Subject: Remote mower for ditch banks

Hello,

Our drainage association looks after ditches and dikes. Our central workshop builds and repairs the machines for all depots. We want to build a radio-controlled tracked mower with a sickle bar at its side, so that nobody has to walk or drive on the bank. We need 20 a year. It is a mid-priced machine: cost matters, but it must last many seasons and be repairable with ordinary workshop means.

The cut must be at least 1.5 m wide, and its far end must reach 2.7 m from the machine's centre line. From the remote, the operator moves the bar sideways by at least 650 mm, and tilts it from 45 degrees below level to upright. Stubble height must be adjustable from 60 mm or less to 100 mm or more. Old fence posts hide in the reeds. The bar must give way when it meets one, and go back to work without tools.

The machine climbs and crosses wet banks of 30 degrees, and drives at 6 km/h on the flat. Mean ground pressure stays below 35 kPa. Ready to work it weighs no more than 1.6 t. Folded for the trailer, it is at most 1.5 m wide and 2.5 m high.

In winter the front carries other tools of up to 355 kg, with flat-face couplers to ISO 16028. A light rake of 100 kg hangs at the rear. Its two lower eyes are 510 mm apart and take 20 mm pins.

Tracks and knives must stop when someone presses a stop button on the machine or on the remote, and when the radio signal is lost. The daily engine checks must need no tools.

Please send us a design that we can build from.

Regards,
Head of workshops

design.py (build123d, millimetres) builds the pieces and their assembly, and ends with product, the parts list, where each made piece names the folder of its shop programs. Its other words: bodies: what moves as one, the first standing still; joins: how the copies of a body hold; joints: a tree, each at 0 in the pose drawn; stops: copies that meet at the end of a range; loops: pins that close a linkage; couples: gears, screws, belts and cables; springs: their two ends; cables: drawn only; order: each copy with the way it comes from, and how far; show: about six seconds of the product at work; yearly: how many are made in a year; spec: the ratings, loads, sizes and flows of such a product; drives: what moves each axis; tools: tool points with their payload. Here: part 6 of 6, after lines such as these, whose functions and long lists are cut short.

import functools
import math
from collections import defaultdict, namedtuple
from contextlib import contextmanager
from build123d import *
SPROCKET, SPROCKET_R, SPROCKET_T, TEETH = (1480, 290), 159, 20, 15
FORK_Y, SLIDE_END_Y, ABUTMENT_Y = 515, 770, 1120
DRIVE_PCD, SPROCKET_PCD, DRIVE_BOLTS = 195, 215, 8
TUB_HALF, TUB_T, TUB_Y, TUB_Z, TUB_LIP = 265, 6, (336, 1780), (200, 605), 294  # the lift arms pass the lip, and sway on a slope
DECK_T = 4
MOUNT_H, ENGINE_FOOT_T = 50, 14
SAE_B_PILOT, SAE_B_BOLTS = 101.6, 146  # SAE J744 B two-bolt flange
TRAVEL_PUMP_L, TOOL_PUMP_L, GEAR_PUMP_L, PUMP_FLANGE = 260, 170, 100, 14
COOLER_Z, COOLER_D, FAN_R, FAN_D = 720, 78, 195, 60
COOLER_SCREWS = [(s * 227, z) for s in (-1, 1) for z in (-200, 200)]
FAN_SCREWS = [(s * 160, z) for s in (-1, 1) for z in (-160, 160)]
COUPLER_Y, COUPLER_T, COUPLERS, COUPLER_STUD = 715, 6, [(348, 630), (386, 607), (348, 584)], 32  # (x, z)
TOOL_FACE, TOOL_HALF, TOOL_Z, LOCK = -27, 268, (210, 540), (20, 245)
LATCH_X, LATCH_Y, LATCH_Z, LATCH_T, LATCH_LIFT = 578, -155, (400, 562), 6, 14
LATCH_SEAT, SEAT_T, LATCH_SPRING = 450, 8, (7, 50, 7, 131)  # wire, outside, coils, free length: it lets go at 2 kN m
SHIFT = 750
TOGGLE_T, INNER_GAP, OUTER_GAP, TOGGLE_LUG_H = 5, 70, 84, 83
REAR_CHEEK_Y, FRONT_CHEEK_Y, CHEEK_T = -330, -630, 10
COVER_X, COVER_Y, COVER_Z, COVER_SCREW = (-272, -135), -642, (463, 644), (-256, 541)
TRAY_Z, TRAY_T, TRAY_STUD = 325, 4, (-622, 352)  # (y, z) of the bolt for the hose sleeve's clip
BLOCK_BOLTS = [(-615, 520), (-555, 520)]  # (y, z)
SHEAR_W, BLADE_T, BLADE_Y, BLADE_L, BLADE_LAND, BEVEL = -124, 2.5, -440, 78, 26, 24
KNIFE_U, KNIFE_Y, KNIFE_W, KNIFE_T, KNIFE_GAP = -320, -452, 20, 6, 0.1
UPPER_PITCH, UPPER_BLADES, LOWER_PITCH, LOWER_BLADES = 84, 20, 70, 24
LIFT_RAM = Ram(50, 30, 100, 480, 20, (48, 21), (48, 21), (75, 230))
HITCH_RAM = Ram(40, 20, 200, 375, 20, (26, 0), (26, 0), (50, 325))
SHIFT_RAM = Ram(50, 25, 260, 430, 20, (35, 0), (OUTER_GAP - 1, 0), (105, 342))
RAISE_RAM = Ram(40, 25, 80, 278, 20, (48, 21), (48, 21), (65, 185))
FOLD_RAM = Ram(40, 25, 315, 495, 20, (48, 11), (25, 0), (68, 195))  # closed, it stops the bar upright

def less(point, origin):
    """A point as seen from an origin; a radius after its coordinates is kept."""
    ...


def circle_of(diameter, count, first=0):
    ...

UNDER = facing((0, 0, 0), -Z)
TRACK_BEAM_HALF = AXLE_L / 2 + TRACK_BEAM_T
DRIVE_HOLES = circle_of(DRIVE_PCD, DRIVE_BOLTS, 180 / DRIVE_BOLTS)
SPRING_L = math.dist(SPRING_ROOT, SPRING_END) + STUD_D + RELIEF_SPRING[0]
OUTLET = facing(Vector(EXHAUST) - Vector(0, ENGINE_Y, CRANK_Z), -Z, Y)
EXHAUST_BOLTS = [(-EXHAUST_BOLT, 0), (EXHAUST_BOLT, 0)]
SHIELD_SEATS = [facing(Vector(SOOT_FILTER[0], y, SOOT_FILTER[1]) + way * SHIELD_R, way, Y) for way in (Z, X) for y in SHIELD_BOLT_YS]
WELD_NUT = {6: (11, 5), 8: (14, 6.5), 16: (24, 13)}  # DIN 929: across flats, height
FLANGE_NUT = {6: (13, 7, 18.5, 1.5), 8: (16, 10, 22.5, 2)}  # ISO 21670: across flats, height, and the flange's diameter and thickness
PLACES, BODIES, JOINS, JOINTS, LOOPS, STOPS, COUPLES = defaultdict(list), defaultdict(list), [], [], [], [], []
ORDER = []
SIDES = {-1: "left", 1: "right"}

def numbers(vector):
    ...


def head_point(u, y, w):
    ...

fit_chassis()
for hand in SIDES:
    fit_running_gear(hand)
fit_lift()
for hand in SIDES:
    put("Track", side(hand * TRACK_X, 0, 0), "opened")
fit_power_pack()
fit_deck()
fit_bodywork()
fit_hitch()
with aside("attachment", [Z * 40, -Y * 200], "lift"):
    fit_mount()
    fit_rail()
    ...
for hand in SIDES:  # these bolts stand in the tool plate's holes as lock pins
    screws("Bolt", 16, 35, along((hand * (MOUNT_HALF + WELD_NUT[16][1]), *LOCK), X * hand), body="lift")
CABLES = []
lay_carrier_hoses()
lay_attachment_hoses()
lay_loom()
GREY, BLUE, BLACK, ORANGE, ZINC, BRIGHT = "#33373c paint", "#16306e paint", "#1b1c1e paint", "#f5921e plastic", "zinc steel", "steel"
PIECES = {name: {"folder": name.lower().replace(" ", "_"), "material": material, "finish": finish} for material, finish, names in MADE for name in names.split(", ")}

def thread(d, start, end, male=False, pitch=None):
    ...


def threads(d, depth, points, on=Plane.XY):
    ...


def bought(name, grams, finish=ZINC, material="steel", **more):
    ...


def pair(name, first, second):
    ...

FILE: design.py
def ram_pieces(title, ram, finish):
    name = f"hydraulic cylinder {ram.bore}/{ram.rod} x {ram.stroke}, ends for {ram.pin} mm pins, 180 bar"
    ports = [thread(12, (x, 0, ram.bore / 2 + 16), (x, 0, ram.bore / 2 + 4), pitch=1.5) for x in ram.ports]
    return pair(name, (f"{title} barrel", round(ram.closed * ram.bore * 0.17, -1), finish, {"threads": ports}), (f"{title} rod", round(ram.closed * ram.rod**2 * 0.007, -1), "chrome"))


def ring_pieces(title, name, inner, outer):
    return pair(name, (f"{title} inner ring", inner, BRIGHT), (f"{title} outer ring", outer, BRIGHT))


SAE_B_POINTS = [(-SAE_B_BOLTS / 2, 0), (SAE_B_BOLTS / 2, 0)]
FINAL_DRIVE = "hydraulic final drive, two-speed piston motor, planetary gearbox 25:1, spring brake 1600 N m"
STOP_BUTTON = "emergency stop button 22 mm, 40 mm head, twist release, 2 NC"
STANDARDS = {"Bolt": "ISO4017", "Button screw": "ISO7380", "Cap screw": "ISO4762", "Lock nut": "ISO10511", "Nut": "ISO4032"}
GRADES = dict.fromkeys(("Bolt", "Button screw", "Cap screw"), ", class 10.9, with locking patch")
BOUGHT = {
    **{name: {"bought": f"{STANDARDS[kind]} {size}{GRADES.get(kind, '')}"} for name in PLACES for kind, _, size in [name.rpartition(" ")] if kind in STANDARDS},
    **{name: bought(f"wrapped composite bush {name[5:].replace('x', ' x ')}", round(0.006 * (b * b - a * a) * l)) for name in PLACES if name[:5] == "Bush " for a, b, l in [map(int, name[5:].split("x"))]},
    "Circlip": bought("shaft circlip DIN 471 20 x 1.2", 1.3, "blackened steel", "spring steel", flexible=True),
    **{f"Large washer M{d}": bought(f"large washer ISO7093 M{d}", grams) for d, grams in ((6, 3), (8, 6), (10, 12), (12, 22))},
    **{f"Weld nut M{d}": bought(f"hexagon weld nut DIN929 M{d}, unplated", grams, BRIGHT, threads=threads(d, WELD_NUT[d][1], [(0, 0)], UNDER)) for d, grams in ((6, 3), (8, 6), (16, 29))},
    **{f"Flange weld nut M{d}": bought(f"hexagon weld nut with flange ISO21670 M{d}, unplated", grams, BRIGHT, threads=threads(d, FLANGE_NUT[d][1], [(0, 0)], UNDER)) for d, grams in ((6, 7), (8, 14))},
    "Set screw": {"bought": "ISO4026 M6x6, with locking patch"},
    "Bulkhead nut": {"bought": "ISO4035 M16x1.5"},
    "Board screw": {"bought": "ISO4762 M3x6, with locking patch"},
    "Lid screw": {"bought": "ISO4762 M3x12, with locking patch"},
    **ring_pieces("Wheel bearing", "ball bearing 6205-2RS, 25 x 52 x 15", 42, 86),
    **ring_pieces("Main bearing", "ball bearing 6206-2RS C4, 30 x 62 x 16", 65, 135),
    **ring_pieces("Big end bearing", "ball bearing 6013-2RS C4, 65 x 100 x 18", 160, 270),
    "Stub bearing": bought("self-aligning two-bolt flange bearing with spherical plain insert, 30 mm, size 206", 800, BLACK, "cast iron"),
    "Flanged bush": bought("flanged composite bush 20 x 23 x 6.5", 8),
    "Post bush": bought("flanged composite bush 16 x 18 x 17", 8),
    "Head post bush": bought("flanged composite bush 25 x 28 x 21.5", 24),
    "Pin bush": bought("flanged composite bush 12 x 14 x 7", 3),
    "Wrist pin": bought("hardened dowel pin ISO8734 12x35", 31, BRIGHT),
    "Knife rivet": bought("countersunk solid rivet DIN661 5x14", 2, BRIGHT, set=True),
    "Crank key": bought("parallel key DIN6885 A 8x7x63", 27, BRIGHT),
    "Coupling key": bought("parallel key DIN6885 A 6x6x25", 7, BRIGHT),
    "Wheel seal": bought("cassette seal for mud, 32 x 52 x 7, NBR", 22, "black rubber", "rubber NBR"),
    "Shaft seal": bought("rotary shaft seal 35 x 47 x 7, NBR", 9, "black rubber", "rubber NBR"),
    "Eye bolt": bought("eye bolt DIN580 M12 x 30", 170, threads=[thread(12, (0, 0, 0), (0, 0, -30), True)]),
    **{name: bought(f"edge protection profile for {t} mm sheet, EPDM, cut to length", grams, "black rubber", "rubber EPDM") for name, t, grams in (
        ("Edge trim", TOGGLE_T, 30), ("Cheek edging", CHEEK_T, 12), ("Travel edging", TUB_T, 14), ("Lift edging", TUB_T, 9), ("Slot edging", TUB_T, 16), ("Deck edging", DECK_T, 25))},
    **{name: bought(f"self-adhesive rubber buffer 20 x 12 x {high}", 3, "black rubber", "rubber EPDM") for name, high in (("Hood pad", 6.5), ("Keeper pad", 12.5))},
    "Wing screw": bought("wing screw DIN316 M6 x 16", 12, "blackened steel", threads=[thread(6, (0, 0, 0), (0, 0, -16), True)]),
    "Strap pad": bought("self-adhesive foam strip 40 x 6, EPDM, cut to length", 9, "black foam", "foam"),
    "Cable gland": bought("cable gland M16 x 1.5, long thread, IP68, with sealing washer and an insert for its cables", 8, "black plastic", "PA6", threads=[thread(16, (0, 0, 0), (0, 0, -11), True, 1.5)]),
    "Gland nut": bought("counter nut M16 x 1.5 for cable glands", 2, "black plastic", "PA6", threads=[thread(16, (0, 0, 0), (0, 0, 5), False, 1.5)]),
    "Fuse box": bought("fuse box 12 V with main switch: fuses 250 A, 40 A, 20 A and 5 A, IP66", 450, "black plastic", "PA6"),
    "Safety relay": bought("two-channel safety relay 12 V, monitored contacts in series, one path of 30 A and two of 5 A, IP67", 400, "yellow plastic", "PA6"),
    "Track": bought("rubber track 280 x 72 x 46 with steel cores", 65000, "black rubber", "rubber NR"),
    "Tensioner": bought("grease track tensioner with recoil spring, 12 kN", 7000, BLACK, threads=[thread(16, (0, 0, 0), (0, 0, -12), True), *threads(16, 30, [(0, 0)], Plane.XY.offset(ABUTMENT_Y - SLIDE_END_Y))]),
    "Final drive ports": bought(FINAL_DRIVE, 1500, GREY),
    **pair(FINAL_DRIVE,
           ("Final drive case", 14500, GREY, {"threads": threads(12, 20, DRIVE_HOLES, UNDER)}),
           ("Final drive hub", 12000, GREY, {"threads": threads(12, 20, circle_of(SPROCKET_PCD, DRIVE_BOLTS), Plane.XY.offset(TRACK_BEAM_HALF - SPROCKET_T / 2))})),
    "Engine": bought("three-cylinder diesel engine 28 kW with particulate filter, starter, 12 V 55 A alternator, and a controller with CAN and run input", 190000, "#55595e paint", "cast iron", threads=threads(12, 26, SAE_B_POINTS, Plane.XZ) + threads(8, 12, EXHAUST_BOLTS, OUTLET) + [t for seat in SHIELD_SEATS for t in threads(8, 16, [(0, 0)], seat)]),
    "Lagging": bought("exhaust wrap, glass-fibre tape 50 x 2, in three layers with its ties", 350, "light grey fabric", "fabric"),
    "Engine mount": bought("rubber engine mount 75 x 50, M12", 350, "black rubber", "rubber NR", threads=threads(12, 18, [(0, 0)], UNDER) + threads(12, 18, [(0, 0)], Plane.XY.offset(MOUNT_H))),
    "Pump coupling": bought("flexible pump coupling, splined", 1500, BLACK),
    "Travel pump": bought("tandem axial piston pump 2 x 18 cm3 with charge pump, SAE B, 12 V proportional control, solenoid valves for brake release and second speed", 29500, BLACK, "cast iron", threads=threads(12, 26, SAE_B_POINTS, Plane.XY.offset(TRAVEL_PUMP_L))),
    "Tool pump": bought("axial piston pump 21 cm3 with charge pump, 290 bar, SAE B, 12 V proportional control", 17000, BLACK, "cast iron", threads=threads(12, 26, SAE_B_POINTS, Plane.XY.offset(TOOL_PUMP_L))),
    "Gear pump": bought("gear pump 6 cm3, 180 bar, SAE B", 5000, BLACK, "cast iron"),
    "Cooler": bought("combined water and oil cooler 476 x 490", 16000, BLACK, "aluminium", threads=threads(8, 20, COOLER_SCREWS, UNDER) + threads(6, 16, FAN_SCREWS, Plane.XY.offset(COOLER_D))),
    **pair("reversing axial fan 385 mm with brushless motor 12 V 300 W and driver, with CAN and enable input", ("Fan frame", 2400, "black plastic"), ("Fan rotor", 700, "black plastic")),
    "Drain plug": bought("screw plug DIN908 M27 x 2 with seal", 70, threads=[thread(27, (0, 0, 0), (0, 0, -12), True, 2)]),
    "Fuel cap": bought("vented fuel cap M30", 90, "black plastic", "PA6", threads=[thread(30, (0, 0, 0), (0, 0, -14), True, 2)]),
    "Return filter": bought("tank-top return filter with breather and dip tube, M30", 900, BLACK, threads=[thread(30, (0, 0, 0), (0, 0, -14), True, 2)]),
    "Battery": bought("starter battery 12 V 70 Ah, EN 50342 L3", 18000, "black plastic", "PP"),
    "Manifold": bought("hydraulic manifold with six 12 V solenoid valves, relief and load-holding valves", 9000),
    "Valve block": bought("hydraulic valve block with eight 12 V coils: three 4/3 valves, float valve and motor valve; flow regulator, relief and load-holding valves", 7500,
                          threads=threads(8, 16, [(0, 0)], Plane.XZ) + threads(8, 16, [less(p, (COVER_Y + 2, COVER_SCREW[1])) for p in BLOCK_BOLTS], Plane.YZ.offset(COVER_X[1] - 2 - TRAY_T - COVER_SCREW[0]))),
    "Selector valve": bought("hydraulic ball valve DN6 with lever and mounting threads", 600, threads=threads(8, 14, [(-16, 0), (16, 0)], Plane.XZ.offset(15))),
    "Holding valve": bought("load-holding valve 180 bar, banjo-mounted, with two 90 degree hose ends", 700, threads=[thread(12, (0, 0, 0), (0, 0, -10), True, 1.5)]),
    "Lock valve": bought("hydraulic ball valve DN6 with long lever and banjo fitting", 650, threads=[thread(12, (0, 0, 0), (0, 0, -10), True, 1.5)]),
    "Coupler": bought("flat-face hydraulic coupler ISO 16028, bulkhead M16", 300, threads=[thread(16, (0, 0, 0), (0, 0, -COUPLER_STUD), True, 1.5)]),
    **pair("hydraulic gerotor motor 25 cm3, SAE A flange, 20 mm keyed shaft", ("Knife motor case", 3600, BLACK), ("Knife motor shaft", 500, BRIGHT)),
    **pair("split plummer block with plain bearing, 40 mm", ("Plummer block base", 2600, GREY), ("Plummer block cap", 1200, GREY)),
    **ram_pieces("Lift cylinder", LIFT_RAM, BLACK),
    **ram_pieces("Hitch cylinder", HITCH_RAM, BLACK),
    **ram_pieces("Shift cylinder", SHIFT_RAM, ZINC),
    **ram_pieces("Arm cylinder", RAISE_RAM, ZINC),
    **ram_pieces("Fold cylinder", FOLD_RAM, ZINC),
    "Receiver": bought("radio receiver 2.4 GHz with CAN output and two stop contacts that open on stop and on loss of signal, 12 V 2 W, IP67", 300, "black plastic", "PA6"),
    "Aerial": bought("stub aerial 2.4 GHz, M12", 40, "black plastic", "PA6", threads=[thread(12, (0, 0, 0), (0, 0, -16), True)]),
    "Headlamp": bought("LED light bar 12 V 9 W, IP67", 90, "#f2f4f6 plastic", "PC"),
    "Work lamp": bought("LED work lamp 12 V 5 W, IP67", 80, "black plastic", "aluminium", threads=threads(6, 14, [(0, 0)])),
    "Stop button body": bought(STOP_BUTTON, 14, "black plastic", "PA6", threads=[thread(22, (0, 0, -0.5), (0, 0, -13), True, 1.5)]),
    "Stop button head": bought(STOP_BUTTON, 14, "red plastic", "PA6"),
    "Stop button nut": bought(STOP_BUTTON, 4, "black plastic", "PA6", threads=[thread(22, (0, 0, -8), (0, 0, -2), False, 1.5)]),
    "Stop button contacts": bought(STOP_BUTTON, 28, "black plastic", "PA6"),
}


def drive(name, fixed, moving, rated, peak, speed, brake=False):
    return {"joint": name, "by": [fixed, moving], "rated": rated, "peak": peak, "speed": speed, "brake": brake}


def mowing(count):
    return {"left track": 180 * count, "right track": 180 * count, "fan": 360 * count, "crank": 720 * count}


REST = dict.fromkeys(["front lift", "rear hitch", "breakaway", "latch", "side shift", "arm", "bar"], 0)

product = {
    "name": "Remote-controlled tracked mower with side sickle bar",
    "yearly": 20,
    "pieces": {**PIECES, **BOUGHT},
    "bodies": dict(BODIES),
    # Welds are MAG, and the hood's rim is solvent-bonded. Bushes and the shaft seal are sold oversize for their bores, and are drawn as fitted.
    "joins": JOINS,
    "joints": JOINTS,
    "stops": STOPS,
    "loops": LOOPS,
    "couples": COUPLES,
    "springs": [
        {"copy": "Latch spring-1", "from": ["latch", [LATCH_X, LATCH_Y, LATCH_SEAT]], "to": ["rail", [LATCH_X, LATCH_Y, LATCH_Z[1] - LATCH_T]]},
        {"copy": "Relief spring-1", "from": ["carriage", numbers(PLACES["Relief spring"][0].position)], "to": ["arm", numbers((PLACES["Relief spring"][0] * Pos(0, 0, SPRING_L)).position)]},
    ],
    # Cylinders are rated at 160 bar and peak at 180, at the shortest lever of the stroke that lifts.
    "drives": [  # lift and hitch each have a second cylinder beside the one named, and a cylinder's brake is its load-holding valve
        *[drive(f"{name} track", f"Final drive case-{k}", f"Final drive hub-{k}", 900, 1500, 650, True) for k, name in enumerate(SIDES.values(), 1)],
        drive("front lift", "Lift cylinder barrel-1", "Lift cylinder rod-1", 11300, 12700, 6, True),
        drive("rear hitch", "Hitch cylinder barrel-1", "Hitch cylinder rod-1", 3800, 4300, 18, True),
        drive("side shift", "Shift cylinder barrel-1", "Shift cylinder rod-1", 6100, 6900, 100, True),
        drive("arm", "Arm cylinder barrel-1", "Arm cylinder rod-1", 2200, 2450, 10, True),
        drive("bar", "Fold cylinder barrel-1", "Fold cylinder rod-1", 650, 730, 25, True),
        drive("crank", "Knife motor case-1", "Knife motor shaft-1", 30, 50, 6300),
        drive("fan", "Fan frame-1", "Fan rotor-1", 0.8, 1, 18000),
    ],
    "tools": [{"on": "Tool plate-1", "at": [0, TOOL_FACE, sum(TOOL_Z) / 2], "payload_kg": 355},
              {"on": "Bar back-1", "at": numbers(head_point(KNIFE_U - UPPER_PITCH * UPPER_BLADES, BLADE_Y - BLADE_L, SHEAR_W)), "payload_kg": 0}],
    # 12 V rail: battery 70 Ah and alternator 55 A. Two 35 mm2 leads reach the starter (200 A for seconds), the red one through the main switch
    #   and 250 A. From the fuse box a 6 mm2 pair (40 A) feeds the fan (25 A, driver built in), and a 2.5 mm2 pair (20 A) the valve board on J1.
    # Stop chain, 12 V, 5 A fuse: two channels, each through one stop contact of the receiver and one of the stop button, hold the safety relay in.
    #   The remote's stop, loss of signal or the button drops it, whatever the board does. It then opens the coil rail, so that the pumps centre
    #   and the brakes close, and also the engine's run input and the fan's enable input.
    # Coil rail, 12 V, 19 A at most: from the board's J2 through the safety relay and back, in 2.5 mm2. Twenty-two low-side switches, 1.8 A a coil:
    #   five for the pumps' controls and two for brake release and second speed (three cables), six for the manifold (one cable),
    #   eight for the attachment's valve block (the grey cable), and one of 2.4 A for the four lamps.
    # 3.3 V rail, 0.1 A: regulator on the board, for its controller and CAN driver. The receiver (12 V, 2 W; aerial by coax), the engine's
    #   own controller, with its speed, pressure and temperature sensors, and the fan's driver (speed and reversing) hang on CAN at J3.
    # Oil: each pump draws from the tank through its own hose. The travel pump (290 bar) has two hoses, a drain and two pilot hoses to each
    #   final drive; the pumps' case oil returns through cooler and filter. Hoses for 290 bar are EN 857 2SC, bent at R 130 (travel) and R 90 (tool).
    #   The tool pump (30 l/min) has two hoses and a drain to the valve block, which feeds the attachment's cylinders (180 bar) and, through
    #   its own valve and the sleeve, the knife motor (140 bar). The gear pump (180 bar) feeds the manifold, and that lift, hitch and the left couplers.
    "cables": CABLES,  # hose ends, plugs and the clips along the way are left out
    "order": ORDER,
    "show": [
        {"move": {**REST, **mowing(1)}, "seconds": 1.5, "steady": True},
        {"move": {**REST, "arm": 12, "bar": 20, **mowing(2)}, "seconds": 1.2},
        {"move": {**REST, "front lift": 10, "arm": 5, "bar": 85, "side shift": SHIFT, "rear hitch": 50}, "seconds": 1.8},
        {"move": {**REST, **mowing(3)}, "seconds": 1.8},
    ],
    "spec": {"grams": 1400000},  # estimate: a carrier of 1,100 kg and the attachment of 300 kg
}
